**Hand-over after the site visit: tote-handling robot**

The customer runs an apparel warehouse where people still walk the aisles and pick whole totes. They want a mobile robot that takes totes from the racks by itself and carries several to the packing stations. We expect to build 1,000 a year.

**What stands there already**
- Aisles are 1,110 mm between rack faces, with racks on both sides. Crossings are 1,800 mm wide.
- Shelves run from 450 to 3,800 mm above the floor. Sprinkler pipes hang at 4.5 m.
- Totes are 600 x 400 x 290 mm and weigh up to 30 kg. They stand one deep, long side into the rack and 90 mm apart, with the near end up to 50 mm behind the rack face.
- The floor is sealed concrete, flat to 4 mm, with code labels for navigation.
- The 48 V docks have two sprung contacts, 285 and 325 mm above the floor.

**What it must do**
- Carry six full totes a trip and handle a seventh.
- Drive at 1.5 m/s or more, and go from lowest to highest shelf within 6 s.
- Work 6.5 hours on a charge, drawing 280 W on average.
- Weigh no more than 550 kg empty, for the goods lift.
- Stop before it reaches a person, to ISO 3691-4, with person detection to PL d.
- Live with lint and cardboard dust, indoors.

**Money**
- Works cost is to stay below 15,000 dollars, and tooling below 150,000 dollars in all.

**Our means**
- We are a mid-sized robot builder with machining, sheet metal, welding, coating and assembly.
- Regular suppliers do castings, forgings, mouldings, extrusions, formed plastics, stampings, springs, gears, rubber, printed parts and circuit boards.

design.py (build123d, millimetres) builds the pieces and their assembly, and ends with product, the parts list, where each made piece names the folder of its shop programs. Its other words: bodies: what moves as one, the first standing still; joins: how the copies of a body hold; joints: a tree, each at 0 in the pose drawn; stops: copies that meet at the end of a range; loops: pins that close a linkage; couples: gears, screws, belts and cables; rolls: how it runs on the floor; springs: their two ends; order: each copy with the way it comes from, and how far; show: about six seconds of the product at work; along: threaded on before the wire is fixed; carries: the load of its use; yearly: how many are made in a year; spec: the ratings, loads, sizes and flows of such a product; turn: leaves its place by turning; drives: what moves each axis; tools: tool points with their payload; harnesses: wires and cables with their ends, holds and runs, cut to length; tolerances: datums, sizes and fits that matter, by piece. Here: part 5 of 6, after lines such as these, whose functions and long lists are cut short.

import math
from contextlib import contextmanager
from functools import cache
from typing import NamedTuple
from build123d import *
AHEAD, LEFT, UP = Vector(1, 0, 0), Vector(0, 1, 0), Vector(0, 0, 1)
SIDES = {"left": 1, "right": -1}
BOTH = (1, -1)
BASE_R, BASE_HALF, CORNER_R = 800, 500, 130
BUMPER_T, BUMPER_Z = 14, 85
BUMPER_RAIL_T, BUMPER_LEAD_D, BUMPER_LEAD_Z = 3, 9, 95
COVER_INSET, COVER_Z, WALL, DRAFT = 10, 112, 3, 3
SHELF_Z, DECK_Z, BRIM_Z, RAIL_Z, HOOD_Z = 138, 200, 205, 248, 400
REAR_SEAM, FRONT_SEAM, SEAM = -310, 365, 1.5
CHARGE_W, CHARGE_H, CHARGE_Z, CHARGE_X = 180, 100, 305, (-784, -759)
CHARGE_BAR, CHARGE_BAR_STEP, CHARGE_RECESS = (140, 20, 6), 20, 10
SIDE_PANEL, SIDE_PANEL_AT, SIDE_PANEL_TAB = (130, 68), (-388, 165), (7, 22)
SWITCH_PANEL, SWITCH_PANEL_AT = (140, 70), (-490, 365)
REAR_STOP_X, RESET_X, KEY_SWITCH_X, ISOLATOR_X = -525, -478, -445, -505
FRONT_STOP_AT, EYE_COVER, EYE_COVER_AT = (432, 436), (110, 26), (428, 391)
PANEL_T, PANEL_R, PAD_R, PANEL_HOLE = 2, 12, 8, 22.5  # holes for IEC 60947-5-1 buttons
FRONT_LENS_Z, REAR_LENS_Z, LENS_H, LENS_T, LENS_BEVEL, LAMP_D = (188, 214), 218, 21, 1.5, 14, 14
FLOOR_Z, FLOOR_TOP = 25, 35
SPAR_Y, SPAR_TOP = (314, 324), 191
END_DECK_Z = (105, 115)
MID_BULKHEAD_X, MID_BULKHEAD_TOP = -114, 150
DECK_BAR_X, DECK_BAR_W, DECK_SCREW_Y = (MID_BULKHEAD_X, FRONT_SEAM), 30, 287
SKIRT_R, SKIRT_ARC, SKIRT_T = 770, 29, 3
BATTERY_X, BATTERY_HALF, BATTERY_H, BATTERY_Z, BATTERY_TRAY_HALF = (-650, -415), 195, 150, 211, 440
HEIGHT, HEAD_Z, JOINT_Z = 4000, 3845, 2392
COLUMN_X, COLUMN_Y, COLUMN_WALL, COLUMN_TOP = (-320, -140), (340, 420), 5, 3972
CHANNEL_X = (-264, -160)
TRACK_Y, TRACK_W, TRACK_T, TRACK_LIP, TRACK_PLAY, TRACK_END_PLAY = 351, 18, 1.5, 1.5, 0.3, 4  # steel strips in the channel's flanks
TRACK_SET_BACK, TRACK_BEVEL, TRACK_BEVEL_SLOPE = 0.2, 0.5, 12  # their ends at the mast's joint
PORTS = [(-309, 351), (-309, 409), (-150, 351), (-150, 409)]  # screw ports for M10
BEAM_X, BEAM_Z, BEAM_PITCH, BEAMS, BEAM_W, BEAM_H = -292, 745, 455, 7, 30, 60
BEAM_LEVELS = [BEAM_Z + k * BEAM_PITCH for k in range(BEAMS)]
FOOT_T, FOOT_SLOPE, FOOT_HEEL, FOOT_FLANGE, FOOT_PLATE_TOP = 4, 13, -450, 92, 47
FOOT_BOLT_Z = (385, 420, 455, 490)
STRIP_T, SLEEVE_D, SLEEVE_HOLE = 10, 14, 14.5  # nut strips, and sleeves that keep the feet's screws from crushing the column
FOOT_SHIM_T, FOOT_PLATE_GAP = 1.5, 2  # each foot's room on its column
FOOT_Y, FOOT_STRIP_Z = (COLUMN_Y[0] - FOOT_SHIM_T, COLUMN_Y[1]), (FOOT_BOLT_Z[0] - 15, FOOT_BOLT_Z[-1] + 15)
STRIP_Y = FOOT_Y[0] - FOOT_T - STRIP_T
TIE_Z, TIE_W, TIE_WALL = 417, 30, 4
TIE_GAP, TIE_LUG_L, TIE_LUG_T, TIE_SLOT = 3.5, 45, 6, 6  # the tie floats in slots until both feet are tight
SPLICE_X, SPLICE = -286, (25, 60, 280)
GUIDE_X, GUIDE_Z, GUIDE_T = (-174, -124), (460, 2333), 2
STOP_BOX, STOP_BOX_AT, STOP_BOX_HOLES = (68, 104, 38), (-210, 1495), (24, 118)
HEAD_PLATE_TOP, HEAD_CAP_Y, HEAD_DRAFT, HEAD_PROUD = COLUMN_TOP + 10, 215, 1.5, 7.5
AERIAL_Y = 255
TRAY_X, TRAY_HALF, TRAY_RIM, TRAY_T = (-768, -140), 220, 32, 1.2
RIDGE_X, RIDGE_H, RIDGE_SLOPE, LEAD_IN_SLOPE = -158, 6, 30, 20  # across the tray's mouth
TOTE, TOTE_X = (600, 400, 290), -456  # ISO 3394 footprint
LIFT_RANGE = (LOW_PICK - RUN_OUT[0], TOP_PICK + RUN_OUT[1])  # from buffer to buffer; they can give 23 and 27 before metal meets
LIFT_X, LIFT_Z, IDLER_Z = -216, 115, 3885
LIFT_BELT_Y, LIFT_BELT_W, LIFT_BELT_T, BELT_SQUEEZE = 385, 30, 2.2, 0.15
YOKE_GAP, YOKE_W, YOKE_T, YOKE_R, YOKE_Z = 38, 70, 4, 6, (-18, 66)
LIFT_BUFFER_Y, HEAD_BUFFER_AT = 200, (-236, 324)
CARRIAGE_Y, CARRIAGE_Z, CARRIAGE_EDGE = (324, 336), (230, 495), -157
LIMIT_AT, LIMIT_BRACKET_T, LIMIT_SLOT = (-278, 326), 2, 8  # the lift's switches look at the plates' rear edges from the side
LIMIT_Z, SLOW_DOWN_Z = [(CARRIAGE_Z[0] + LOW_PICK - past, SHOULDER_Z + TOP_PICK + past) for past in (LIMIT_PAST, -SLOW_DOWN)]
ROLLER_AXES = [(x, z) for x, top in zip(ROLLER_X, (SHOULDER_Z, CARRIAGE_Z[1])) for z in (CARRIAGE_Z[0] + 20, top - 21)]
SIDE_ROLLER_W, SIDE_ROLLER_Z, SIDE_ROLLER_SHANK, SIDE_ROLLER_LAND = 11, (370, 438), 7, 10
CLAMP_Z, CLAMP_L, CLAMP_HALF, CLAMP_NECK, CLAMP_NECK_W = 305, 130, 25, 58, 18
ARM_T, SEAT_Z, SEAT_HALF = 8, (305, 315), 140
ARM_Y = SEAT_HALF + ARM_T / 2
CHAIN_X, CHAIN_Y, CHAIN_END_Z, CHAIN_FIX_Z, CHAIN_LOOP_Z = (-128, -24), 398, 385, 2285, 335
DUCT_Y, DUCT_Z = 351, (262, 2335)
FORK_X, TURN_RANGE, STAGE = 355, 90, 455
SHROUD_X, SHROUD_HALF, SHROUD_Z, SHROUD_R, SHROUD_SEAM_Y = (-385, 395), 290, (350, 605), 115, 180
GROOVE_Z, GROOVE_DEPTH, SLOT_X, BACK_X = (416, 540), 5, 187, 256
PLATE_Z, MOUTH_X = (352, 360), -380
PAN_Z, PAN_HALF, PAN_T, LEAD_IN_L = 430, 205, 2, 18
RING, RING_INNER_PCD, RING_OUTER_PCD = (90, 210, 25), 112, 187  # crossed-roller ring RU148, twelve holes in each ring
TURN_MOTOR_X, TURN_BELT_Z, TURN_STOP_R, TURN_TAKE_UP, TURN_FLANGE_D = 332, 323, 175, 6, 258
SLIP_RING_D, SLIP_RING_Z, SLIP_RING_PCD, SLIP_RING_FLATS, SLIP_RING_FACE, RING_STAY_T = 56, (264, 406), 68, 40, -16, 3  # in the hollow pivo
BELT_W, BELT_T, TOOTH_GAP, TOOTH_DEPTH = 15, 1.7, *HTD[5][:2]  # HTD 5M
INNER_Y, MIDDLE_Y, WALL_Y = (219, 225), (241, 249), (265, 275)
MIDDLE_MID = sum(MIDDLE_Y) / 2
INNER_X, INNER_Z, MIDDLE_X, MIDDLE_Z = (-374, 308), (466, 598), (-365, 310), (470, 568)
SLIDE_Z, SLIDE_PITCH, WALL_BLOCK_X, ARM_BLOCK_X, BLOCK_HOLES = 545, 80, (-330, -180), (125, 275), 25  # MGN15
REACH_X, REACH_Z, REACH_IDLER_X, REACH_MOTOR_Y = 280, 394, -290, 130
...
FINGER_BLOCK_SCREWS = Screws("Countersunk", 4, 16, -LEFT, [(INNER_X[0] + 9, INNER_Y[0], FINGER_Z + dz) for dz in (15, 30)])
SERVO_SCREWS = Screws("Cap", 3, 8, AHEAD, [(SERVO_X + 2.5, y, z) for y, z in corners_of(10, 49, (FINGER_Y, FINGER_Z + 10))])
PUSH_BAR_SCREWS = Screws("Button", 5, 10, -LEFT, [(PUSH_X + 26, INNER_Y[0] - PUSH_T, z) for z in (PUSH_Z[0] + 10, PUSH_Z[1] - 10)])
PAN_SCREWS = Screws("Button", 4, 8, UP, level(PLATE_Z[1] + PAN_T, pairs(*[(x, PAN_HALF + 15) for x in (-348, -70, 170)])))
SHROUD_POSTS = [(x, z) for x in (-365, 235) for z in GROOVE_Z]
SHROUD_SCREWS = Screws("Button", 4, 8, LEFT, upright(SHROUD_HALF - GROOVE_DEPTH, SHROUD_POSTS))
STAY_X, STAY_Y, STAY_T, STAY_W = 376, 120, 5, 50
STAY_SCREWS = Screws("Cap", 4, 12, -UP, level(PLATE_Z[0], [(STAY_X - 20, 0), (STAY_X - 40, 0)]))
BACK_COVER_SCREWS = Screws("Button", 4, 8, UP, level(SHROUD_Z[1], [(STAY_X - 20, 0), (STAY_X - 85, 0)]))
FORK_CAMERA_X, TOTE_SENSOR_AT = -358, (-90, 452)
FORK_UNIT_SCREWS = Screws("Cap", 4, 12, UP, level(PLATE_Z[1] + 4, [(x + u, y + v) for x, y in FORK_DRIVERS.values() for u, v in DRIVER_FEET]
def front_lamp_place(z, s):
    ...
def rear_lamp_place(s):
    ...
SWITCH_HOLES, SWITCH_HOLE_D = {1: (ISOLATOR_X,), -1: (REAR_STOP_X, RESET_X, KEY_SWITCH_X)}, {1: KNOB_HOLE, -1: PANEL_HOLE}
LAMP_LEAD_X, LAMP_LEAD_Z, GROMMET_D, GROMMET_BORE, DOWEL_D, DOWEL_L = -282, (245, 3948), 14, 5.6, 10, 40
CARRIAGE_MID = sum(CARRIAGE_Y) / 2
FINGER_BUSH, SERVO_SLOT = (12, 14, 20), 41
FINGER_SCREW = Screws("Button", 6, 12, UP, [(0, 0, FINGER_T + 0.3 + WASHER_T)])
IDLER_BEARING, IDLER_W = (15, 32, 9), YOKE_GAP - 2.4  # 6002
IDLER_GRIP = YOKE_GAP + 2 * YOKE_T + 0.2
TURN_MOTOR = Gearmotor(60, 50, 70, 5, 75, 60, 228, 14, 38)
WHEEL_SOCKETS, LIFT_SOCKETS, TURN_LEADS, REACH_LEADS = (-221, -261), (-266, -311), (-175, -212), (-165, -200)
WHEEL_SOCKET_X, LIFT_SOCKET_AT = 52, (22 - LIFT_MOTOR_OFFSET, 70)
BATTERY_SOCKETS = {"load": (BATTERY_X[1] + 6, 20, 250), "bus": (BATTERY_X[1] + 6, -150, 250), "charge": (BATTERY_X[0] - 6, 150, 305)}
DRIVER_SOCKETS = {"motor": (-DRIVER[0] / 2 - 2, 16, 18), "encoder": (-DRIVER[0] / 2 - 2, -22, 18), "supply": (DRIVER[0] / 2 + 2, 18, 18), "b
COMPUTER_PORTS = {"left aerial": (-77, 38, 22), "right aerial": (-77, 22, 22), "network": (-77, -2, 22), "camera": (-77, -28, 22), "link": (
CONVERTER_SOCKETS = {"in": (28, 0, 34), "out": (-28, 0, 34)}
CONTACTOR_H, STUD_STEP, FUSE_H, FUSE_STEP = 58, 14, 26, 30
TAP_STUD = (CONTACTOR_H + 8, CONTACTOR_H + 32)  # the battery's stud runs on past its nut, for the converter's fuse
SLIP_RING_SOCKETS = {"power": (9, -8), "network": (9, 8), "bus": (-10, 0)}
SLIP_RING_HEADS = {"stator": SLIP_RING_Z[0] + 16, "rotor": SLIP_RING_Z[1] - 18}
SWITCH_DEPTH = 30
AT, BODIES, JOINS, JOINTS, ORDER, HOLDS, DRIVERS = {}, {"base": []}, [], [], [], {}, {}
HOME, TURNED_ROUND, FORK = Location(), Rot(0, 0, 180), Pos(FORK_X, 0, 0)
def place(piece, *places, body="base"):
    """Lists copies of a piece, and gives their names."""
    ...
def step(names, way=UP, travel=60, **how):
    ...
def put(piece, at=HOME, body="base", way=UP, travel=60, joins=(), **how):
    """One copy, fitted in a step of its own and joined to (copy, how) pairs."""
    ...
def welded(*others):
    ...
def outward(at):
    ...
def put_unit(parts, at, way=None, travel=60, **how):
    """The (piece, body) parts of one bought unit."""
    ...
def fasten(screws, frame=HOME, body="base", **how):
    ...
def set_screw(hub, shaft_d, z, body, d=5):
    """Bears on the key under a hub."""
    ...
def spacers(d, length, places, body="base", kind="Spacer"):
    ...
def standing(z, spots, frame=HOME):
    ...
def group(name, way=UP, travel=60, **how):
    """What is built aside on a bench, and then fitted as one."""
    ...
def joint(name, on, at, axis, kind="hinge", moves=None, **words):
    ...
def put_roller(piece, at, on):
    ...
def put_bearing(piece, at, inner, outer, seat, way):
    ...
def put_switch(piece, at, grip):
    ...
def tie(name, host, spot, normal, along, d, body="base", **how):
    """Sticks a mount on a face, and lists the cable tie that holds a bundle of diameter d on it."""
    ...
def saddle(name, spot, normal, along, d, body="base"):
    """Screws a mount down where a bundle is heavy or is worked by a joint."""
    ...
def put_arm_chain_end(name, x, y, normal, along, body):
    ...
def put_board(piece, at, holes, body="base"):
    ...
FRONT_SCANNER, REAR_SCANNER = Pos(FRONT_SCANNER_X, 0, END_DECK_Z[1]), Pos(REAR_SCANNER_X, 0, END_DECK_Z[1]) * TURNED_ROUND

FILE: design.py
def build_electrics():
    top = GEAR_PLATE_Z[1]
    put("Floor camera", Pos(0, 0, FLOOR_TOP))
    fasten(FLOOR_CAMERA_SCREWS)
    spacers(5, GEAR_PLATE_Z[0] - FLOOR_TOP, standing(FLOOR_TOP, GEAR_PLATE_POSTS))
    with group("electronics", UP, 180):
        put("Electronics plate")
        for axis, spot in BASE_DRIVERS.items():
            DRIVERS[axis] = put("Lift driver" if axis == "lift" else "Servo driver", Pos(*spot, top))
        for piece, spot in (("Contactor", CONTACTOR_AT), ("Converter", CONVERTER_AT), ("Main computer", COMPUTER_AT)):
            put(piece, Pos(*spot, top))
        fasten(UNIT_SCREWS)
        spacers(5, BUS_TOP - BUS_T - top, standing(top, BUS_POSTS), kind="Insulator")
        step(place("Bus bar", *[Pos(x, 0, BUS_TOP) for x in BUS_X.values()]))
        fasten(Screws("Cap", 5, 12, UP, level(BUS_TOP, BUS_POSTS)))
        fasten(BUS_SCREWS)
        for axis, spot in FUSED_WAYS.items():
            put({"lift": "Lift fuse", "fork": "Branch fuse"}.get(axis, "Wheel fuse"), Pos(*spot, BUS_TOP))
        fasten(CUBE_FUSE_SCREWS)
        stud = Pos(*CONTACTOR_AT, top) * Pos(STUD_STEP, 0, TAP_STUD[0])
        put("Branch fuse", stud)
        put("Fuse nut", stud * Pos(0, 0, CUBE_FUSE_H + 3))
        put_board("Safety board", Pos(*SAFETY_BOARD_AT, top), SAFETY_BOARD_HOLES)
    fasten(GEAR_PLATE_SCREWS)
    for x in DECK_BAR_X:
        put("Deck bar", Pos(x, 0, 0))
        fasten(DECK_BAR_SCREWS, Pos(x, 0, 0))
    for k, (scanner, end) in enumerate(((FRONT_SCANNER, HOME), (REAR_SCANNER, TURNED_ROUND)), 1):
        put("Laser scanner", scanner)
        fasten(SCANNER_SCREWS, scanner)
        spacers(5, SHELF_Z - WALL - END_DECK_Z[1], standing(END_DECK_Z[1], SHELF_POSTS, end))
        put("Skirt grommet", end * facing((SKIRT_R - SKIRT_T, 0, BUMPER_LEAD_Z), -AHEAD), way=-end.x_axis.direction, travel=20)
        put("Bumper", end, way=end.x_axis.direction, travel=300, joins=[(f"Bumper rail-{k}", "glue")])
    spacers(8, BRIM_Z - END_DECK_Z[1], standing(END_DECK_Z[1], BATTERY_POSTS))
    put("Battery tray")
    fasten(BATTERY_TRAY_SCREWS)
    with group("charging contacts"):
        put("Charging block")
        back = CHARGE_X[0] + CHARGE_RECESS
        for pole, z in (("plus", CHARGE_Z + CHARGE_BAR_STEP), ("minus", CHARGE_Z - CHARGE_BAR_STEP)):
            with group(f"{pole} bar", -AHEAD, 35):
                put("Charging bar", Pos(back, 0, z))
                spacers(6, CHARGE_X[1] - back, [facing((back, *post), AHEAD) for post in CHARGE_POSTS if post[1] == z], kind="Terminal")
        step(place("Terminal washer", *[facing((CHARGE_X[1], *post), AHEAD) for post in CHARGE_POSTS]), AHEAD, 10)
        fasten(CHARGE_BAR_SCREWS)
        put("Charging bracket", way=AHEAD)
        fasten(CHARGE_BLOCK_SCREWS)
    fasten(CHARGE_FOOT_SCREWS)
    put("Battery")
    fasten(BATTERY_SCREWS)
    put("Fuse holder", Pos(*FUSE_AT, BATTERY_Z))
    fasten(FUSE_SCREWS)
    put("Isolator", Pos(*ISOLATOR_AT, BATTERY_Z))
    fasten(ISOLATOR_SCREWS)


def build_tray(k, at):
    with group(f"tray {k}", -AHEAD, 200):
        tray = put("Tray", at)
        for side in SIDES:
            put(f"{side.title()} tray bracket", at, way=-UP, joins=welded(tray))  # a row of spot welds
        step(place("Tray corner", *standing(BEAM_H / 2 + TRAY_T, pairs(TRAY_CORNER_AT), at)))
        step(place("Corner screw", *[at * facing(seat, -UP) for seat in level(BEAM_H / 2, pairs(TRAY_CORNER_AT))]), -UP, 20)
    fasten(BRACKET_SCREWS._replace(seats=BRACKET_SCREWS.seats + BRACKET_SCREWS.side(-1).seats), at)
    put("Tray bearer", at, way=-UP)
    fasten(BEARER_SCREWS, at)


def put_tracks(piece, column, s, toward_joint):
    """Each length of column takes its own two strips on the bench."""
    for x, way in zip(CHANNEL_X, BOTH):
        at = facing(Vector(x, s * TRACK_Y, JOINT_Z) - toward_joint * TRACK_SET_BACK, AHEAD * way, toward_joint)
        put(piece, at, way=toward_joint, travel=JOINT_Z, joins=[(column, "glue")])


def build_column(side, s):
    with group(f"{side} column", LEFT * s):
        lower = put(f"{side.title()} lower column")
        put_tracks("Lower track strip", lower, s, UP)
        step(place("Foot sleeve", *[facing((BEAM_X, s * (COLUMN_Y[0] + COLUMN_WALL), z), LEFT * s) for z in FOOT_BOLT_Z]), LEFT * s, 80)
        put("Splice bar", Pos(SPLICE_X, s * COLUMN_Y[0], JOINT_Z) * Rot(0, 0, 90 - 90 * s) * Pos(0, COLUMN_WALL, 0), travel=160)
        fasten(LOWER_SPLICE_SCREWS.side(s))
        for x, y in PORTS[2:]:
            put("Dowel", Pos(x, s * y, JOINT_Z - DOWEL_L / 2), joins=[(lower, "press")])
        # Both lengths are sawn from one extrusion and stay a pair, so that their flanks meet without a step
        with group(f"{side} upper column", UP, 160):
            put_tracks("Upper track strip", put(f"{side.title()} upper column"), s, -UP)
        fasten(UPPER_SPLICE_SCREWS.side(s))
        put("Joint plate", Pos(0, 0, JOINT_Z) * Rot(90 - 90 * s, 0, 0), way=LEFT * s, travel=100)
        fasten(JOINT_PLATE_SCREWS.side(s))
        put("Chain guide", Pos(0, (s - 1) * (COLUMN_Y[1] + GUIDE_T / 2), 0), way=LEFT * s)
        fasten(GUIDE_SCREWS.side(s))
        box = facing((STOP_BOX_AT[0], s * COLUMN_Y[1], STOP_BOX_AT[1]), LEFT * s)
        put("Stop box", box, way=LEFT * s)
        fasten(STOP_BOX_SCREWS.side(s))
        put("Stop button", box * Pos(0, 0, STOP_BOX[2]), way=LEFT * s)
        put("Cable duct", Pos(COLUMN_X[1], s * DUCT_Y, DUCT_Z[0]), way=AHEAD, joins=[(lower, "glue")])
        put("Chain end", Pos(CHAIN_X[0], s * CHAIN_Y, CHAIN_FIX_Z), way=AHEAD)
        fasten(CHAIN_FIX_SCREWS.side(s))
        step(place("Grommet", *[facing((LAMP_LEAD_X, s * COLUMN_Y[0], z), LEFT * -s) for z in LAMP_LEAD_Z]), LEFT * -s, 20)
        sensor, levels = ("Limit sensor", LIMIT_Z) if s > 0 else ("Slow down sensor", SLOW_DOWN_Z)
        for which, z in zip(("lower", "upper"), levels):
            with group(f"{side} {which} lift switch", LEFT * -s):
                put("Limit bracket", Pos(0, 0, z) * Rot(90 - 90 * s, 0, 0))
                at = facing((LIMIT_AT[0], s * LIMIT_AT[1], z), -AHEAD, UP)
                put(sensor, at, way=-AHEAD)
                put("Sensor nut", at * Pos(0, 0, -LIMIT_BRACKET_T - 4), way=AHEAD)
            fasten(LIMIT_SCREWS.side(s), Pos(0, 0, z))


def build_mast():
    with group("mast", UP, 500):
        build_column("left", 1)
        for k, z in enumerate(BEAM_LEVELS, 1):
            at = Pos(BEAM_X, 0, z)
            if k == BEAMS:
                put("Cross beam", at, way=-LEFT)
                continue
            with group(f"shelf {k}", -LEFT):
                put("Cross beam", at)
                for s in BOTH:
                    step(place("Slot nut", *[at * facing((-BEAM_W / 2, s * y, dz), -AHEAD, UP) for _, y, dz in BRACKET_SCREWS.seats]), LEFT * s, 230)
                    put("Slot nut", at * facing((BEAM_W / 2, *BEARER_SCREWS.side(s).seats[0][1:]), AHEAD, UP), way=LEFT * s, travel=230)
                build_tray(k, at)
        for s in BOTH:
            if s < 0:
                build_column("right", s)
            fasten(LOWER_BEAM_SCREWS.side(s))
            fasten(UPPER_BEAM_SCREWS.side(s))
        for side, s in SIDES.items():
            with group(f"{side} mast foot", -AHEAD, 140):
                foot = put("Mast foot", Pos(0, s * sum(FOOT_Y) / 2, 0))
                put("Foot plate", Pos(0, 0, (FLOOR_TOP + FOOT_PLATE_TOP) / 2) * Rot(90 - 90 * s, 0, 0), way=-UP, joins=welded(foot))
                strip = put("Nut strip", Pos(0, s * (STRIP_Y + STRIP_T / 2), 0), way=LEFT * -s, joins=welded(foot))
                put("Tie lug", Pos(BEAM_X, s * (STRIP_Y - TIE_LUG_L / 2), TIE_Z - TIE_W / 2), way=LEFT * -s, joins=welded(strip))
            put("Foot shim", Pos(0, s * (COLUMN_Y[0] - FOOT_SHIM_T / 2), 0), travel=150)
            fasten(FOOT_SCREWS.side(s))
        with group("mast tie", AHEAD, 200):
            put("Mast tie")
            step(place("Aerial", *standing(TIE_Z - TIE_W / 2, pairs((BEAM_X, AERIAL_Y)))), -UP, 20)
        fasten(TIE_SCREWS)
        step(place("Tie nut", *[facing((x, y, z - TIE_W - TIE_LUG_T), -UP) for x, y, z in TIE_SCREWS.seats]), -UP, 20)
    for s in BOTH:
        fasten(FOOT_PLATE_SCREWS.side(s), path=[[0, 0, 130]])
        fasten(COLUMN_SCREWS.side(s))


def build_carriage():
    body = joint("lift", "base", (LIFT_X, 0, CLAMP_Z), UP, "slide", "carriage", range=list(LIFT_RANGE))
    with group("carriage", UP, HEIGHT - CARRIAGE_Z[0]):
        tube = put("Carriage tube", HOME, body)
        deck = put("Carriage deck", FORK, body, AHEAD, joins=welded(tube))
        for s in BOTH:
            put("Carriage arm", Pos(0, s * ARM_Y, 0), body, LEFT * s, joins=welded(tube, deck))
            put("Carriage plate", Pos(0, (s - 1) * CARRIAGE_MID, 0), body, LEFT * s, joins=welded(tube))
        for side, s in SIDES.items():
            for x, z in ROLLER_AXES:
                put_roller("Track roller", facing((x, s * CARRIAGE_Y[1], z), LEFT * s), body)
                put("Track roller nut", facing((x, s * CARRIAGE_Y[0], z), LEFT * -s), body, LEFT * -s, 20)
            for z in SIDE_ROLLER_Z:
                put_roller("Side roller", facing((CARRIAGE_EDGE, s * CARRIAGE_MID, z), AHEAD), body)
                put("Side roller nut", facing((CARRIAGE_EDGE - SIDE_ROLLER_LAND, s * CARRIAGE_MID, z), -AHEAD), body, path=[[-10, 0, 0], [0, -s * 40, 0]])


def build_head():
    with group("head", UP, 160):
        put("Head plate")
        for side, s in SIDES.items():
            at = facing((LIFT_X, s * LIFT_BELT_Y, IDLER_Z), LEFT * -s)
            idler = joint(f"{side} lift idler", "base", at.position, -LEFT)
            with group(f"{side} idler yoke", -UP):
                put("Idler yoke", Pos(at.position))
                put("Tension bar", Pos(at.position), way=AHEAD, travel=80)
                step(place("Idler nut", *standing(YOKE_Z[1], TENSION_HOLES, Pos(at.position))), UP, 20)  # they lock the tension screws
                with group(f"{side} idler", -UP, 80):
                    wheel = put("Lift idler", at, idler)
                    for end in (at, at * Rot(180, 0, 0)):
                        put_bearing("Idler bearing", end * Pos(0, 0, IDLER_W / 2 - IDLER_BEARING[2]), "base", idler, wheel, outward(end))
                        put("Shim ring", end * Pos(0, 0, IDLER_W / 2), way=outward(end))
                head = at * Pos(0, 0, YOKE_GAP / 2 + YOKE_T)
                axle = put("Idler axle", head, way=outward(at))
                put("Axle clip", head * Pos(0, 0, -IDLER_GRIP - 1.3), way=-AHEAD, joins=[(axle, "snap")])
            fasten(TENSION_SCREWS.side(s))
            put("Head lamp", Pos(HEAD_LAMP_AT[0], s * HEAD_LAMP_AT[1], COLUMN_TOP), way=-UP)
            fasten(HEAD_LAMP_SCREWS.side(s))
            put("Head buffer", facing((HEAD_BUFFER_AT[0], s * HEAD_BUFFER_AT[1], COLUMN_TOP), -UP), way=-UP, travel=20)
    for side, s in SIDES.items():
        fasten(HEAD_SCREWS.side(s))
        # The slack belt's ends are drawn out of the channel above the carriage and clamped in plain view; the closed clamp then goes in with them.
        at = Pos(0, 0, CLAMP_Z) * Rot(90 - 90 * s, 0, 0)
        with group(f"{side} belt clamp", path=[[sum(CHANNEL_X) / 2 - CLAMP_X, s, 0], [0, 0, 290], [0, -s * 120, 0]]):
            put("Clamp block", at, "carriage")
            put("Clamp plate", at, "carriage", AHEAD)
            fasten(CLAMP_PLATE_SCREWS.side(s), body="carriage")
        fasten(CLAMP_BLOCK_SCREWS.side(s), body="carriage", path=[[0, -s * 40, 0], [0, 0, 100], [600, 0, 0]])
        put("Lift belt", facing((LIFT_X, s * LIFT_BELT_Y, LIFT_Z), LEFT, UP), in_place="threaded")
    spacers(5, HEIGHT - WALL - HEAD_PLATE_TOP, standing(HEAD_PLATE_TOP, pairs(*HEAD_CAP_POSTS) + HEAD_COVER_POSTS))


def carriage_raised():
    """The lift is run up while the base's covers go on."""
    riding = {"carriage"}
    for entry in JOINTS:
        riding |= {entry["moves"]} if entry["on"] in riding else set()
    return {name: [0, 0, 600] for body in sorted(riding) for name in BODIES[body]}


def close_base():
    with group("rear apron", -AHEAD, 520):
        apron = put("Rear apron", TURNED_ROUND)
        for s in BOTH:
            at = facing((SIDE_PANEL_AT[0], s * cover_y(SIDE_PANEL_AT[1]), SIDE_PANEL_AT[1]), (0, s, math.tan(math.radians(DRAFT))))
            put("Side panel", at, way=outward(at), joins=[(apron, "glue")])
    fasten(SHELF_SCREWS, TURNED_ROUND)
    spacers(5, RAIL_Z - WALL - BATTERY_Z, standing(BATTERY_Z, HOOD_POSTS))
    with group("front cover", path=[[0, 0, 130], [500, 0, 0]], aside=carriage_raised()):
        cover = put("Front cover")
        for side, s in SIDES.items():
            at = front_lamp_place(sum(FRONT_LENS_Z) / 2, s)
            put("Front lamp", at, way=-outward(at), travel=20, joins=[(cover, "glue")])
            for which in ("lower", "upper"):
                put(f"{side.title()} {which} lens", way=outward(at), joins=[(cover, "glue")])
            put("Rail pad", Pos(EYE_COVER_AT[0], s * EYE_COVER_AT[1], RAIL_Z), joins=[(cover, "glue")])
        put_switch("Stop button", Pos(*FRONT_STOP_AT, RAIL_Z), WALL)
    fasten(SHELF_SCREWS)
    for side, s in SIDES.items():
        put(f"{side.title()} side cover", path=[[0, 0, 25], [0, s * 260, 0]])
        for screws in (APRON_SCREWS, SIDE_COVER_SCREWS, NOSE_SCREWS):
            fasten(screws.side(s))
    put("Mast apron", path=[[1, 0, 3], [20, 0, 0], [0, 0, 60], [300, 0, 0]], aside=carriage_raised())
    fasten(MAST_APRON_SCREWS, path=[[180, 0, 0], [0, 0, 280]])
    put("Deck lid", path=[[0, 0, 8], [280, 0, 0]])
    fasten(LID_SCREWS)
    step(place("Lift buffer", *standing(DECK_Z - WALL, pairs((MID_BULKHEAD_X, LIFT_BUFFER_Y)))), UP, 20)


def hang_chains():
    for k, (side, s) in enumerate(SIDES.items(), 1):
        put("Energy chain", Pos(sum(CHAIN_X) / 2, s * CHAIN_Y, CHAIN_LOOP_Z), joins=[(f"Chain end-{k}", "snap")], path=[[0, 0, -30], [300, 0, 0]])
        put(f"{side.title()} chain bracket", HOME, "carriage", AHEAD, 80)
        fasten(CHAIN_BRACKET_SCREWS.side(s), body="carriage")
        put("Chain end", Pos(CHAIN_X[1], s * CHAIN_Y, CHAIN_END_Z) * TURNED_ROUND, "carriage", UP, 100)
        fasten(CHAIN_END_SCREWS.side(s), body="carriage")


def build_turntable():
    fork = joint("turn", "carriage", (FORK_X, 0, SEAT_Z[1] + RING[2] / 2), UP, moves="fork", range=[-TURN_RANGE, TURN_RANGE])
    pinion = joint("turn pinion", fork, (FORK_X + TURN_MOTOR_X, 0, PLATE_Z[1]), UP)
    shaft = joint("reach shaft", fork, (FORK_X + REACH_X, 0, REACH_Z), -LEFT)
    put_unit([("Slewing outer ring", "carriage"), ("Slewing inner ring", fork)], FORK * Pos(0, 0, SEAT_Z[1]))
    fasten(RING_SCREWS, FORK, "carriage")
    put("Turn pulley", FORK, "carriage")
    fasten(TURN_PULLEY_SCREWS, FORK, "carriage")
    put("Turn hub", FORK, fork)
    with group("fork", UP, 80):
        put("Fork base", FORK, fork)
        put_unit([("Turn gearmotor", fork), ("Turn gearmotor shaft", pinion)], FORK * facing((TURN_MOTOR_X, 0, PLATE_Z[1]), -UP), UP)
        fasten(TURN_MOTOR_SCREWS, FORK, fork)
        hub = FORK * Pos(TURN_MOTOR_X, 0, TURN_BELT_Z + BELT_W / 2)
        put("Turn pinion", hub, pinion, -UP)
        set_screw(hub, TURN_MOTOR.shaft, BELT_W / 2 + 7.5, pinion)
        step(place("Turn buffer", *[FORK * facing(seat, -UP) for seat in level(PLATE_Z[0], TURN_BUFFERS)], body=fork), -UP, 20)
        put("Home sensor", FORK * Pos(TURN_HOME_X, 0, PLATE_Z[1]), fork)
        axis = FORK * Pos(REACH_X, 0, REACH_Z)
        with group("reach drive"):
            put("Reach shaft", axis, shaft)
            step(place("Reach key", *[axis * Pos(0, y, REACH_SHAFT_D / 2 - 3) for y in REACH_KEY_Y], body=shaft), UP, 10)
            step(place("Reach gearmotor", axis * Pos(0, REACH_MOTOR_Y, 0), body=fork)
                 + place("Reach gearmotor shaft", axis * facing((0, REACH_MOTOR_Y, 0), LEFT, UP), body=shaft), LEFT, 200)
            for s in BOTH:
                hub = axis * facing((0, s * MIDDLE_MID, 0), LEFT * -s, UP)
                put("Reach pulley", hub, shaft, LEFT * s)
                set_screw(hub, REACH_SHAFT_D, BELT_W / 2 + 7.5, shaft)
        fasten(REACH_MOTOR_SCREWS, FORK, fork)
        for name, spot in FORK_DRIVERS.items():
            DRIVERS[name] = put("Servo driver", FORK * Pos(*spot, PLATE_Z[1]) * TURNED_ROUND, fork)
        put("Fork camera", FORK * Pos(FORK_CAMERA_X, 0, PLATE_Z[1]), fork)
        fasten(FORK_UNIT_SCREWS, FORK, fork)
        put_board("Fork board", FORK * Pos(*FORK_BOARD_AT, PLATE_Z[1]), FORK_BOARD_HOLES, fork)
        for side, s in SIDES.items():
            put("Back stay", FORK * Pos(0, s * STAY_Y, 0), fork)
            fasten(STAY_SCREWS, FORK * Pos(0, s * STAY_Y, 0), fork)
            build_arm(side, s)
    fasten(HUB_SCREWS, FORK, fork)
    put_unit([("Slip ring rotor", fork), ("Slip ring stator", "carriage")], FORK, UP, 120)
    fasten(SLIP_RING_SCREWS, FORK, fork)
    put("Slip ring stay", FORK, "carriage", AHEAD, 160)
    fasten(RING_STAY_SCREWS, FORK, "carriage")
    put("Turn belt", FORK * Pos(0, 0, TURN_BELT_Z + BELT_W / 2), fork, in_place="wound")
    put("Belt block", FORK, "carriage", LEFT, 160)
    fasten(BELT_BLOCK_SCREWS, FORK, "carriage", path=[[0, 0, -65], [800, 0, 0]])
    put("Nip guard", FORK, fork, AHEAD, 160)
    fasten(NIP_SCREWS, FORK, fork)


def put_anchor(x, y, way, body):
    at = FORK * facing((x, y, ANCHOR_Z), way, UP.cross(way))
    put("Anchor pad", at, body, way)
    put("Anchor clamp", at, body, way)
    fasten(ANCHOR_SCREWS, at, body)


def build_finger(side, s):
    at = FORK * facing((INNER_X[0], s * FINGER_Y, FINGER_Z), -AHEAD)
    finger = joint(f"{side} finger", "arms", at.position, AHEAD * s, range=[0, 90])
    with group(f"{side} finger", LEFT * s):
        block = put(f"{side.title()} finger block", FORK, "arms")
        put("Finger bush", at * Pos(0, 0, -FINGER_BUSH[2]), "arms", -AHEAD, 30, [(block, "press")])
        put("Finger spindle", at, finger, AHEAD)
        put_unit([("Finger servo", "arms"), ("Finger servo shaft", finger)], at * Pos(0, 0, INNER_X[0] - SERVO_X), AHEAD, 30)
        fasten(SERVO_SCREWS.side(s), FORK, "arms")
        put("Finger", at, finger, -AHEAD)
        put("Finger washer", at * Pos(0, 0, FINGER_T + 0.3), finger, -AHEAD)
        fasten(FINGER_SCREW, at, finger)
    fasten(FINGER_BLOCK_SCREWS.side(s), FORK, "arms")

def build_arm(side, s):
    out = LEFT * s

    def on_face(x, y, z, way):
        return FORK * facing((x, s * y, z), way, AHEAD * (way.Y * s))

    middle = joint(f"{side} middle stage", "fork", (FORK_X + sum(WALL_BLOCK_X) / 2, s * WALL_Y[0], SLIDE_Z), -AHEAD, "slide", range=[0, STAGE])
    if s > 0:
        joint("reach", middle, (FORK_X + sum(ARM_BLOCK_X) / 2, INNER_Y[1], SLIDE_Z), -AHEAD, "slide", "arms", range=[0, STAGE])
    shoe = FORK * Pos(LEG_X, s * MIDDLE_MID, SHOE_Z)
    with group(f"{side} telescope", out, 80):
        plate = put("Middle plate", FORK * Pos(0, (s - 1) * MIDDLE_MID, 0), middle)
        put("Belt shoe", shoe, middle, -UP)
        fasten(SHOE_SCREWS, shoe, middle)
        seats = [FORK * Pos(x, s * MIDDLE_MID, MIDDLE_Z[1]) * turn for x, turn in zip(DOUBLER_X, (HOME, TURNED_ROUND))]
        step(place("Idler slider", *seats, body=middle))
        fasten(SLIDER_SCREWS.side(s), FORK, middle)
        for seat in seats:
            put_roller("Doubling idler", seat, middle)
        for y, way, screws, blocks, body in ((MIDDLE_Y[1], out, OUTER_RAIL_SCREWS, WALL_BLOCK_X, "fork"), (MIDDLE_Y[0], -out, INNER_RAIL_SCREWS, ARM_BLOCK_X, "arms")):
            put("Ball rail", on_face(RAIL_X, y, SLIDE_Z, way), middle, way)
            fasten(screws.side(s), FORK, middle)
            for x in blocks:
                put("Rail block", on_face(x, y, SLIDE_Z, way), body, AHEAD, MIDDLE_X[1] - x + 40)
        for face, way, screws in zip(("inner", "outer"), BOTH, ARM_CHAIN_SCREWS):
            x = FORK_X + LEAD_WINDOW_X + way * LEAD_TIE_STEP
            tie(f"{side} {face}", plate, (x, s * MIDDLE_Y[way < 0], ARM_CHAIN_Z[1]), out * -way, AHEAD * way, FINGER_LEAD_D, middle)
            bend = (x + way * ARM_CHAIN_L, s * (MIDDLE_MID - way * ARM_CHAIN_Y), sum(ARM_CHAIN_Z) / 2)
            put(f"{side.title()} arm chain", facing(bend, AHEAD * -way, -UP), middle, out * -way)
            fasten(screws.side(s), FORK, middle)
        with group(f"{side} arm", -out):
            arm = put(f"{side.title()} arm", FORK, "arms")
            put_arm_chain_end(f"{side} arm", ARM_END_X, s * INNER_Y[1], out, AHEAD, "arms")
            for name, x in (("arm 1", 80), ("arm 2", -120)):
                tie(f"{side} {name}", arm, (FORK_X + x, s * INNER_Y[1], ARM_CHAIN_Z[0]), out, AHEAD, FINGER_LEAD_D, "arms")
            put_anchor(ARM_ANCHOR_X, s * INNER_Y[1], out, "arms")
            build_finger(side, s)
        fasten(ARM_BLOCK_SCREWS.side(s), FORK, "arms")
        with group(f"{side} wall", out):
            wall = put("Fork wall", FORK * Pos(0, (s - 1) * sum(WALL_Y) / 2, 0), "fork")
            put_bearing("Reach bearing", on_face(REACH_X, WALL_Y[0] - 1.5, REACH_Z, out), "reach shaft", "fork", wall, -out)  # it slides onto the h6 shaft
            put_roller("Reach idler", on_face(REACH_IDLER_X, WALL_Y[0], REACH_Z, -out), "fork")
            put("Idler nut", on_face(REACH_IDLER_X, WALL_Y[1], REACH_Z, out), "fork", out, 20)
            put_anchor(WALL_ANCHOR_X, s * WALL_Y[0], -out, "fork")
            put_arm_chain_end(f"{side} wall", WALL_END_X, s * WALL_Y[0], -out, -AHEAD, "fork")
            step(place("Reach buffer", *[on_face(x, WALL_Y[0], z, -out) for x, z in REACH_BUFFERS], body="fork"), -out, 20)
            spacers(4, SHROUD_HALF - GROOVE_DEPTH - WALL - WALL_Y[1], [on_face(x, WALL_Y[1], z, out) for x, z in SHROUD_POSTS], "fork")
        fasten(WALL_BLOCK_SCREWS.side(s), FORK, "fork")
        put("Doubling belt", FORK * Pos(DOUBLER_X[0], s * MIDDLE_MID, DOUBLER_Z + DOUBLER_W / 2), middle, in_place="wound")
    fasten(WALL_SCREWS.side(s), FORK, "fork")
    put("Reach belt", on_face(REACH_IDLER_X, MIDDLE_MID, REACH_Z, out), "fork", in_place="wound")
    put("Shoe plate", shoe, middle, -out, 35)
    fasten(SHOE_CLAMP_SCREWS, shoe, middle)


def close_up():
    with group("fork floor", path=[[0, 0, 85], [-700, 0, 0]]):
        put("Fork floor", FORK, "fork")
        at = FORK * facing((BACK_X + PAN_T, *TOTE_SENSOR_AT), AHEAD)
        put("Tote sensor", at, "fork", AHEAD)
        put("Sensor nut", at * Pos(0, 0, -PAN_T - 4), "fork", -AHEAD)
    fasten(PAN_SCREWS, FORK, "fork")
    put("Push bar", FORK, "arms", UP, 150)
    for side, s in SIDES.items():
        fasten(PUSH_BAR_SCREWS.side(s), FORK, "arms")
        put(f"{side.title()} shroud", FORK, "fork", path=[[0, s * 20, 8], [30, 0, 0], [0, s * 120, 0]])
        fasten(SHROUD_SCREWS.side(s), FORK, "fork")
    put("Back cover", FORK, "fork", AHEAD, 180)
    put("Head cover", travel=170)
    fasten(HEAD_COVER_SCREWS)
    for s in BOTH:
        fasten(BACK_COVER_SCREWS, FORK * Pos(0, s * STAY_Y, 0), "fork")
        put("Head cap", Pos(sum(COLUMN_X) / 2, 0, 0) * Rot(0, 0, 90 - 90 * s), travel=170)
        fasten(HEAD_CAP_SCREWS.side(s))
        step(place("Cap sleeve", *[facing((x, s * COLUMN_Y[1], z), LEFT * s) for x, _, z in CAP_SIDE_SCREWS.seats]), -UP, 40)
        fasten(CAP_SIDE_SCREWS.side(s))
    with group("hood", path=[[-30, 0, 0], [0, 0, 30], [-520, 0, 0]]):
        hood = put("Hood")
        for side, s in SIDES.items():
            at = rear_lamp_place(s)
            put("Rear lamp", at, way=-outward(at), travel=20, joins=[(hood, "glue")])
            put(f"{side.title()} rear lens", way=outward(at), joins=[(hood, "glue")])
            put("Isolator panel" if s > 0 else "Button panel", Pos(SWITCH_PANEL_AT[0], s * SWITCH_PANEL_AT[1], RAIL_Z), joins=[(hood, "glue")])
        for piece, x in zip(("Stop button", "Reset button", "Key switch"), SWITCH_HOLES[-1]):
            put_switch(piece, Pos(x, -SWITCH_PANEL_AT[1], RAIL_Z + PANEL_T), WALL + PANEL_T)
    fasten(HOOD_SCREWS)
    for k, z in enumerate(BEAM_LEVELS[:-1], 1):
        put("Tote", Pos(TOTE_X, 0, z + BEAM_H / 2 + TRAY_T), joins=[(f"Tray-{k}", "rests")], path=[[0, 0, RIDGE_H + 2], [650, 0, 0]])


# ================================================================ Wiring
# 48 V: battery > 100 A fuse > isolator > contactor > bus bars, on 25 mm2; with all drives at their ratings it is 92 A.
#       Bus bars > 30 A fuses > wheel drivers (18 A each, 52 A peak); > 60 A fuse > lift driver (41 A, 82 A peak);
#       > 15 A fuse > left chain > slip ring > turn and reach drivers (10 A each, one at a time). Every branch's fuse stands on its tap.
# 24 V: the contactor's battery stud > 15 A fuse > converter (5 A in) > safety board (4 A fuse), and there through 2 A fuses to the computer, to the drivers' logic,
#       and by the right chain and the slip ring to the fork board > finger servos, camera, tote sensor, turn home switch;
#       through a 1 A fuse to safe torque off and the contactor's coil; through a 1.1 A resettable fuse to stop loops, scanners, lamps and the lift's switches.
# 5 V and 3.3 V are made on each board. Each driver feeds its motor's encoder and brake; the floor camera hangs on the computer's USB.
# Stop: channels A and B each have a pulsed loop through four buttons and both bumpers, one OSSD of each scanner, a controller, a timer and a relay.
#       When loop or OSSD opens, the drives ramp down at 0.9 m/s2: 2 s and 2 m from 1.8 m/s. The relays drop at standstill, and after 2.5 s by the timers,
#       whatever the controllers do. Each controller follows the motors' speeds on CAN, and drops its relay if they lag the ramp, or are missing, for 0.1 s.
#       Either relay cuts the contactor and all five drivers' torque, and the brakes fall in: 2.3 m from 1.8 m/s, laden, with 560 J in each.
#       The ZONE pairs choose the scanners' fields: 2.9 m at full speed (2.8 m past the bumper), aisle, turning, docking. Range data go on to the computer.
#       Lift: channel B has a slow-down switch 120 before each end, and trips unless the speed is under 0.6 m/s there and falls; the lower one also gives home.
#       Channel A has the final limit switches of both ends in series. Each channel has one slack-belt switch.
#       Crawl: unless the lift is within 120 of its lowest pick, by its encoder and the lower slow-down switch, each controller trips above 0.3 m/s at the wheels.
WHEEL_AMPS, LIFT_AMPS, FORK_AMPS, LOGIC_AMPS = 18, 41, 10, 5
MAIN_AMPS = 2 * WHEEL_AMPS + LIFT_AMPS + FORK_AMPS + LOGIC_AMPS
BUS = ["+24V", "GND", "CANH", "CANL", "STO_A", "STO_B"]
FIELD = "+24V_FIELD"  # the thin cores' own feed
CORNER_LAMPS = [FIELD, "LAMP_L", FIELD, "LAMP_R"]
SCANNER_NETS = {end: [FIELD, "GND", f"OSSD_{end}_A", f"OSSD_{end}_B", "ZONE1_A", "ZONE1_B", "ZONE2_A", "ZONE2_B", f"RANGE_{end}_P", f"RANGE_{end}_N"] for end in "FR"}
SAFETY_SOCKETS = {  # x, y and turn on the board; nets from pin 1
    "supply": (91, -34, -90, ["+24V_IN", "GND"]),
    "computer": (20, 45, 0, ["+24V_PC", *BUS[1:4], *SCANNER_NETS["F"][-2:], *SCANNER_NETS["R"][-2:]]),
    "drivers": (72, 45, 0, ["+24V_DRIVERS", *BUS[1:]]),
    "fork": (-20, 45, 0, ["+24V_FORK", *BUS[1:]]),
    "coil": (45, 45, 0, ["COIL", "GND"]),
    "front": (22, -45, 180, ["TEST_A", "TEST_B", *2 * ["FRONT_A", "FRONT_B"], "LOOP_A1", "LOOP_B1", *CORNER_LAMPS, *SCANNER_NETS["F"]]),
    "rear": (-25, -45, 0, ["LOOP_A1", "LOOP_B1", *2 * ["REAR_A", "REAR_B"], "LOOP_A2", "LOOP_B2", *CORNER_LAMPS, *SCANNER_NETS["R"],
                           FIELD, "RESET", FIELD, "KEY", "GND", "CANH", "CANL", None]),
    "mast": (-62, -45, 0, ["LOOP_A2", "LOOP_B2", *2 * ["MAST_A", "MAST_B"], "STOP_A", "STOP_B", *2 * [FIELD, "GREEN"],
                           *[net for switch in ("HOME", "LIMIT_A", "LIMIT_B", "SLACK_A", "SLACK_B") for net in (FIELD, "GND", switch)], None]),
}
FORK_SOCKETS = {
    "supply": (61, 6, -90, ["+24V_IN", "GND"]),
    "bus": (61, 26, -90, BUS[2:]),
    "drivers": (61, -18, -90, BUS),
    "left finger": (20, 41, 0, BUS[:4]),
    "right finger": (-20, -41, 0, BUS[:4]),
    "tote": (46, -38, 0, ["+24V", "GND", "TOTE"]),
    "home": (42, 41, 0, ["+24V", "GND", "HOME"]),
    "camera": (-45, 41, 0, ["+24V", "GND", "TRIGGER"]),
}
UNIT_PINS = {  # standard sockets whose pins are not taken in turn from 1
    "battery": (3, 4, 5),  # ground, CAN high and CAN low on M12 to CiA 303-1
    "camera": (1, 3, 4),  # supply, ground and trigger on M8 to IEC 61076-2-104
}
CUT_LENGTHS = {  # free lengths of each harness's runs
    "Battery": [135, 195, 255, 320, 135, 66, 145, 230, 175, 370],
    "Charging": [230, 230],
    "Main link": [117],
    "Converter": [150, 112, 122, 155, 200],
    "24 V": [130],
    "Left driver": [110, 125],
    "Lift driver": [98, 150],
    "Right driver": [94, 130],
    "Left motor": [165],
    "Left encoder and brake": [165],
    "Right motor": [170],
    "Right encoder and brake": [170],
    "Lift motor": [325, 255],
    "Lift encoder and brake": [310, 245],
    "Drivers' bus": [180, 205, 215],
    "Computer and coil": [235, 330, 190, 210, 145],
    "Floor camera": [235, 140],
    "Front": [240, 125, 200, 330, 265, 225, 310, 240, 270],
    "Rear": [75, 100, 214, 294, 70, 145, 135, 260, 328, 160, 140, 150, 245, 325, 190, 310],
    "Mast": [245, 120, 285, 160, 290, 0, 125, 195, 255, 125, 145, 0, 45, 100, 250, 0, 75, 195, 215, 125, 220, 0, 45, 220],
    "Aerials": [105, 355, 375, 350, 310, 305],
    "Fork power and network": [155, 205, 300, 235, 145, 130, 0, 2255, 380, 340, 170, 160],
    "Fork bus": [360, 0, 2255, 380, 340, 175],
    "Fork board feed": [190, 185],
    "Fork drivers' supply": [220, 145, 150, 105],
    "Fork camera's network": [275],
    "Fork drivers' bus": [130, 420],
    "Turn motor": [100, 330],
    "Turn encoder and brake": [105, 355],
    "Reach motor": [270],
    "Reach encoder and brake": [255],
    "Tote sensor": [145, 270, 260],
    "Turn home switch": [100],
    "Fork camera": [85],
    "Left finger": [325, 0, 366, 100, 366, 217, 201, 188],
    "Right finger": [115, 0, 366, 100, 366, 217, 201, 188],
}
HARNESSES, CABLE_D = [], {2: 3.2, 3: 3.4, 4: 3.7, 6: 4.4, 8: 5, 10: 5.4}
COLOURS = {"+": "red", "GND": "black", "0V": "black", "CANH": "yellow", "CANL": "green", "_A": "orange", "_B": "violet", "LAMP": "brown", "": "white"}


def colour(net):
    return next(name for key, name in COLOURS.items() if key in net)


def end(on, by, at, out, row=None, frame=HOME, **words):
    """A plug, lug or lead, given in the frame of the unit that carries it."""
    def way(v):
        return list((frame * Pos(v)).position - frame.position)
    return {"on": on, "by": by, "at": list((frame * Pos(at)).position), "out": way(out), **({"row": way(row)} if row else {}), **words}


def unit_end(copy, by, at, out, row=None, **words):
    piece, number = copy.rsplit("-", 1)
    return end(copy, by, at, out, row, AT[piece][int(number) - 1], **words)


def safety_socket(name):
    return {"board": "Safety board-1", "ref": f"J{list(SAFETY_SOCKETS).index(name) + 1}", "keyed": f"label {name}"}


def fork_socket(name):
    return {"board": "Fork board-1", "ref": f"J{list(FORK_SOCKETS).index(name) + 1}", "keyed": f"label {name}"}


def driver_socket(axis, name):
    at, plug = DRIVER_SOCKETS[name], {"motor": "MR60", "supply": "XT90", "encoder": "Micro-Fit 2x3", "bus": "Micro-Fit 2x4"}[name]
    if axis == "lift" and name in ("motor", "supply"):
        return unit_end(DRIVERS[axis], "ferrule", at, AHEAD * math.copysign(1, at[0]), LEFT, pitch=10)
    return unit_end(DRIVERS[axis], plug, at, AHEAD * math.copysign(1, at[0]), LEFT, keyed=f"label {axis}")


def computer_port(name, by):
    at = COMPUTER_PORTS[name]
    return unit_end("Main computer-1", by, at, AHEAD * math.copysign(1, at[0]), LEFT)


def bus_lug(pole, way, out):
    return end(f"Bus bar-{list(BUS_X).index(pole) + 1}", "ring M6", (BUS_X[pole], BUS_WAYS[way], BUS_TOP), out, UP)


def fuse_lug(holder, s, out):
    return unit_end(holder, "ring M6", (0, s * FUSE_STEP, FUSE_H), out, UP)


def tap_lug(fuse, out):
    return unit_end(fuse, "ring M8", (0, 0, CUBE_FUSE_H), out, UP)


def ring_socket(half, name):
    (y, z), plug = SLIP_RING_SOCKETS[name], {"power": "XT60", "network": "RJ45", "bus": "Micro-Fit 2x3"}[name]
    return unit_end(f"Slip ring {half}-1", plug, (SLIP_RING_FACE, y, SLIP_RING_HEADS[half] + z), -AHEAD, LEFT)


def run(start, *way, **words):
    """From one end or hold, by the fitter's points, to the next."""
    return {"via": [start, *[stop if isinstance(stop, str) else list(stop) for stop in way]], **words}


def runs_through(*stops, **words):
    return [run(a, b, **words) for a, b in zip(stops, stops[1:])]


def wires(a, b, nets, size="AWG24", amps=0.2, first=1, to=1):
    return [[net, f"{a}.{first + k}", f"{b}.{to + k}", f"{size} {colour(net)}", amps] for k, net in enumerate(nets)]


def cable(kind, d, a, b, nets=(), amps=0.2, first=1, to=1, pins=None):
    pins = pins or range(to, to + len(nets))
    cores = {"cores": [[net, str(first + k), str(pins[k]), colour(net), amps] for k, net in enumerate(nets)]} if nets else {"amps": amps}
    return {"kind": kind, "d": d, "from": a, "to": b, **cores}


def bus_cable(a, b, nets=BUS, amps=0.2):
    return cable(f"{len(nets)}x0.25 twisted-pair cable", CABLE_D[len(nets)] + 0.5, a, b, nets, amps)


def fan_out(socket, cores):
    """One cable from the socket to each unit; their cores take its pins in turn."""
    nets, first, cables = SAFETY_SOCKETS[socket][3], 0, []
    for unit, count in cores.items():
        cables.append(cable(f"{count}x0.14 twisted cable", CABLE_D[count], "board", unit, nets[first:first + count], first=first + 1, pins=UNIT_PINS.get(unit)))
        first += count
    return cables


def harness(name, ends, runs, conductors=(), cables=()):
    """Laid after the step that was listed last."""
    for k, stretch in enumerate(runs):
        stretch["via"].insert(1, CUT_LENGTHS[name][k])
    holds = {stop: HOLDS[stop] for stretch in runs for stop in stretch["via"] if isinstance(stop, str) and stop not in ends}
    HARNESSES.append({"name": name, "after": ORDER[-1]["put"][0], "ends": ends, "holds": holds, "runs": runs, "wires": list(conductors), "cables": list(cables)})


def link(name, a, b, *points, nets, size="AWG24", amps=0.2, **words):
    harness(name, {"a": a, "b": b}, [run("a", *points, "b", **words)], wires("a", "b", nets, size, amps))


def breakout(name, at, along):
    HOLDS[name] = {"at": list(at), "along": list(along)}


def in_fork(*points):
    return [(FORK_X + x, y, z) for x, y, z in points]


def wire_motor(axis, motor, glands, out, size, amps, power_way, encoder_way):
    """Each way lists points, and the hold between them if there is one."""
    def stretches(way, **words):
        stops = ["driver", *way, "motor"]
        marks = [k for k, stop in enumerate(stops) if isinstance(stop, str)]
        return [run(*stops[a:b + 1], **words) for a, b in zip(marks, marks[1:])]

    power, encoder = [{"driver": driver_socket(axis, name), "motor": unit_end(motor, "lead", at, out)} for name, at in zip(("motor", "encoder"), glands)]
    harness(f"{axis.title()} motor", power, stretches(power_way, cover="braid"), wires("driver", "motor", "UVW", f"{size} silicone", amps))
    harness(f"{axis.title()} encoder and brake", encoder, stretches(encoder_way),
            cables=[cable("6x0.14 screened cable", 5, "driver", "motor", ["+5V", "0V", "DATA_A", "DATA_B", "+BRAKE", "BRAKE_0V"], 0.5)])


def wire_power():
    for k, (x, z) in enumerate(SPAR_SADDLES, 1):  # high over the wheel's gearmotor
        saddle(f"left spar {k}", (x, SPAR_Y[0], z), -LEFT, AHEAD, 18)
    breakout("bus", (-260, 270, 190), AHEAD)
    harness("Battery", {"battery": end("Battery-1", "SB175", BATTERY_SOCKETS["load"], AHEAD, LEFT),
                        "fuse in": fuse_lug("Fuse holder-1", -1, AHEAD), "fuse out": fuse_lug("Fuse holder-1", 1, LEFT),
                        **{f"isolator {way}": unit_end("Isolator-1", "ring M6", (*stud, ISOLATOR_H), AHEAD, UP) for way, stud in zip(("in", "out"), ISOLATOR_STUDS)},
                        "contactor": unit_end("Contactor-1", "ring M6", (STUD_STEP, 0, CONTACTOR_H), LEFT, UP), "minus": bus_lug("minus", "battery", (1, 2, 0))},
            [run("battery", (-315, 62, 245), "fuse in"), run("fuse out", (-390, 235, 230), (-445, 272, 228), "isolator in"),
             run("isolator out", (-400, 284, 228), (-335, 272, 222), "bus"), run("battery", (-295, 60, 235), (-300, 215, 205), "bus"),
             *runs_through("bus", *[f"left spar {k}" for k in range(1, 5)], cover="ties"),
             run("left spar 4", "contactor"), run("left spar 4", (455, 275, 160), (466, 185, 125), "minus")],
            [[net, f"{a}.{pin}", f"{b}.1", f"25 mm2 silicone {colour(net)}", MAIN_AMPS] for net, a, pin, b in (
                ("+BATTERY", "battery", 1, "fuse in"), ("+FUSED", "fuse out", 1, "isolator in"), ("+48V", "isolator out", 1, "contactor"), ("0V", "battery", 2, "minus"))])
    plus, minus = [end(f"Terminal washer-{k}", "ring M6", (CHARGE_X[1] + WASHER_T, *CHARGE_POSTS[k - 1]), LEFT, AHEAD) for k in (3, 4)]
    harness("Charging", {"battery": end("Battery-1", "SB50", BATTERY_SOCKETS["charge"], -AHEAD, LEFT, keyed="blue housing"), "plus": plus, "minus": minus},
            [run("battery", "plus"), run("battery", "minus")],
            [["+CHARGE", "battery.1", "plus.1", "10 mm2 flex red", 30], ["0V", "battery.2", "minus.1", "10 mm2 flex black", 30]])
    link("Main link", unit_end("Contactor-1", "ring M6", (-STUD_STEP, 0, CONTACTOR_H), -LEFT, UP), bus_lug("plus", "battery", (1, 2, 0)),
         nets=["+DRIVES"], size="25 mm2 silicone", amps=MAIN_AMPS - LOGIC_AMPS)
    for k, y in enumerate((110, 0, -120), 1):  # below the bus bars, and clear of them
        tie(f"converter feed {k}", "Electronics plate-1", (BUS_X["minus"] + 20, y, GEAR_PLATE_Z[1]), UP, -LEFT, 5, path=[[0, 0, 160]])
    harness("Converter", {"in": unit_end("Converter-1", "pluggable 5.08 2", CONVERTER_SOCKETS["in"], UP, LEFT, keyed="coding key"),
                          "fuse": tap_lug("Branch fuse-2", (1, -2, 0)), "minus": bus_lug("minus", "converter", AHEAD)},
            [*runs_through("fuse", *[f"converter feed {k}" for k in (1, 2, 3)], cover="sleeve"), run("converter feed 3", (440, -190, 105), "in", cover="sleeve"),
             run("in", (460, -170, 128), "minus")],
            [["+LOGIC", "fuse.1", "in.1", "2.5 mm2 flex red", LOGIC_AMPS], ["0V", "minus.1", "in.2", "2.5 mm2 flex black", LOGIC_AMPS]])
    link("24 V", unit_end("Converter-1", "pluggable 5.08 2", CONVERTER_SOCKETS["out"], UP, LEFT), safety_socket("supply"), nets=["+24V_IN", "GND"], size="AWG18", amps=4, cover="twisted")
    for axis, fuse, size, amps in (("left", "Wheel fuse-1", 6, WHEEL_AMPS), ("lift", "Lift fuse-1", 10, LIFT_AMPS), ("right", "Wheel fuse-2", 6, WHEEL_AMPS)):
        harness(f"{axis.title()} driver", {"driver": driver_socket(axis, "supply"), "plus": tap_lug(fuse, -AHEAD), "minus": bus_lug("minus", axis, -AHEAD)},
                [run("driver", "plus"), run("driver", (385, BUS_WAYS[axis] + 20, 96), "minus")],
                [[net, f"{pole}.1", f"driver.{pin}", f"{size} mm2 silicone {colour(net)}", amps] for pin, (net, pole) in enumerate(((f"+{axis.upper()}", "plus"), ("0V", "minus")), 1)])
    for k, (side, s) in enumerate(SIDES.items(), 1):
        wire_motor(side, f"Wheel gearmotor-{k}", [(WHEEL_SOCKET_X, 0, z) for z in WHEEL_SOCKETS], AHEAD, "AWG12", WHEEL_AMPS, [(125, s * 140, 110)], [(125, s * 112, 72)])
    for name, y, d in (("lift power", -45, 14), ("lift encoder", -15, 5)):
        tie(name, "Deck bar-1", (MID_BULKHEAD_X, y, SPAR_TOP), -UP, -AHEAD, d, path=[[0, 0, -5], [50, 0, 0], [0, 0, 200]])
    wire_motor("lift", "Lift gearmotor-1", [(LIFT_SOCKET_AT[0], y, LIFT_SOCKET_AT[1]) for y in LIFT_SOCKETS[::-1]], AHEAD, "AWG8", LIFT_AMPS,
               [(40, -30, 150), "lift power"], [(40, -15, 115), "lift encoder"])


def wire_controls():
    harness("Drivers' bus", {"board": safety_socket("drivers"), **{axis: driver_socket(axis, "bus") for axis in BASE_DRIVERS}},
            [run("board", (340, -170, 115), "right"), run("right", (345, -85, 115), "lift"), run("lift", (330, 30, 122), (355, 65, 115), "left")],
            cables=[bus_cable(a, b, SAFETY_SOCKETS["drivers"][3]) for a, b in (("board", "right"), ("right", "lift"), ("lift", "left"))])
    for side, y in (("right", -160), ("left", 160)):
        tie(f"{side} deck bar", "Deck bar-2", (FRONT_SEAM - 5, y, SPAR_TOP), -UP, LEFT, 8)
    harness("Computer and coil", {"link": safety_socket("computer"), "coil": safety_socket("coil"), "computer": computer_port("link", "Micro-Fit 2x4"),
                                  "contactor": unit_end("Contactor-1", "lead", (-28, 0, 40), -AHEAD)},
            [*runs_through("link", "right deck bar", "left deck bar", "computer"), run("coil", "right deck bar"), run("left deck bar", "contactor")],
            cables=[bus_cable("link", "computer", SAFETY_SOCKETS["computer"][3], 1.1), bus_cable("coil", "contactor", ["COIL", "GND"])])
    tie("camera lead", "Electronics plate-1", (88, 95, GEAR_PLATE_Z[1]), UP, LEFT, 4)
    harness("Floor camera", {"camera": unit_end("Floor camera-1", "USB-C", (0, 22, 44), UP, AHEAD), "computer": computer_port("camera", "USB-A")},
            [run("camera", (45, 40, 150), (88, 45, 80), "camera lead"), run("camera lead", (70, 175, 62), "computer")], cables=[cable("USB cable", 4, "camera", "computer", amps=1)])
    tie("front spar", "Spar-2", (400, -SPAR_Y[0], 150), LEFT, AHEAD, 10.6)
    for k, y in enumerate((-250, -60, 260), 1):
        tie(f"front deck {k}", "End deck-1", (488, y, END_DECK_Z[1]), UP, LEFT, 10.6)
    for name, lamp, scanner, stop, bumper in (("front", "Front lamp", 1, 3, 1), ("rear", "Rear lamp", 2, 4, 2)):
        places = [front_lamp_place(sum(FRONT_LENS_Z) / 2, s) if name == "front" else rear_lamp_place(s) for s in BOTH]
        ends = {"board": safety_socket(name), "scanner": unit_end(f"Laser scanner-{scanner}", "lead", (-32, 0, 10), -AHEAD),
                "bumper": unit_end(f"Bumper-{bumper}", "M5 4", (BASE_R - BUMPER_T, 0, BUMPER_LEAD_Z), -AHEAD),
                **{f"{side} lamp": end(f"{lamp}-{k}", "JST PH 2", (0, 0, -18), -UP, AHEAD, at) for k, (side, at) in enumerate(zip(SIDES, places), 1)}}
        (wire_front if name == "front" else wire_rear)(ends, {"stop": 4, "bumper": 4, "left lamp": 2, "right lamp": 2, "scanner": len(SCANNER_NETS["F"])}, f"Stop button-{stop}")


def wire_front(ends, cores, stop):
    ends["stop"] = end(stop, "JST XH 4", (*FRONT_STOP_AT, RAIL_Z - SWITCH_DEPTH), -UP, AHEAD)
    harness("Front", ends, [*runs_through("board", "front spar", "front deck 1", "front deck 2", "front deck 3", cover="ties"),
                            run("front deck 1", (486, -350, 128), (455, -405, 170), "right lamp"), run("front deck 2", "scanner"),
                            run("front deck 2", (560, -10, 105), (680, 0, 92), "bumper"),
                            run("front deck 3", (486, 350, 128), (458, 400, 170), "left lamp"), run("front deck 3", (484, 350, 122), (440, 420, 140), "stop")], cables=fan_out("front", cores))


def wire_rear(ends, cores, stop):
    tie("rear riser", "Spar-2", (150, -SPAR_Y[0], 132), LEFT, UP, 12.6)
    for k, x in enumerate((75, SPAR_SADDLES[0][0], -420), 1):
        tie(f"right spar {k}", "Spar-2", (x, -SPAR_Y[0], 174), LEFT, -AHEAD, 12.6)
    for k, y in enumerate((-190, -60, 190), 1):
        tie(f"tray {k}", "Battery tray-1", (-555, y, BRIM_Z), -UP, LEFT, 9)
    breakout("buttons", (-485, -302, 170), -AHEAD)
    for name, copy, ways, x in zip(("stop", "reset", "key"), (stop, "Reset button-1", "Key switch-1"), (4, 2, 3), SWITCH_HOLES[-1]):
        ends[name] = end(copy, f"JST XH {ways}", (x, -SWITCH_PANEL_AT[1], RAIL_Z + PANEL_T - SWITCH_DEPTH), -UP, LEFT)
    ends["battery"] = end("Battery-1", "M12 5", BATTERY_SOCKETS["bus"], AHEAD)
    harness("Rear", ends, [*runs_through("board", "rear riser", "right spar 1", "right spar 2", "right spar 3", "buttons", "tray 1", "tray 2", "tray 3", cover="ties"),
                           run("right spar 2", (-260, -270, 190), (-335, -215, 235), "battery", cover="twisted"),
                           *[run("buttons", (x - 15, -345, 150), name) for name, x in zip(("stop", "reset", "key"), (REAR_STOP_X, RESET_X - 10, RESET_X))],
                           run("buttons", (-550, -340, 165), (-550, -392, 205), (-585, -415, 222), "right lamp"), run("tray 3", (-548, 340, 165), (-550, 392, 205), (-585, 415, 222), "left lamp"),
                           run("tray 2", "scanner"), run("tray 2", (-590, 10, 120), (-680, 0, 92), "bumper")],
            cables=fan_out("rear", {**cores, "reset": 2, "key": 2, "battery": 3}))
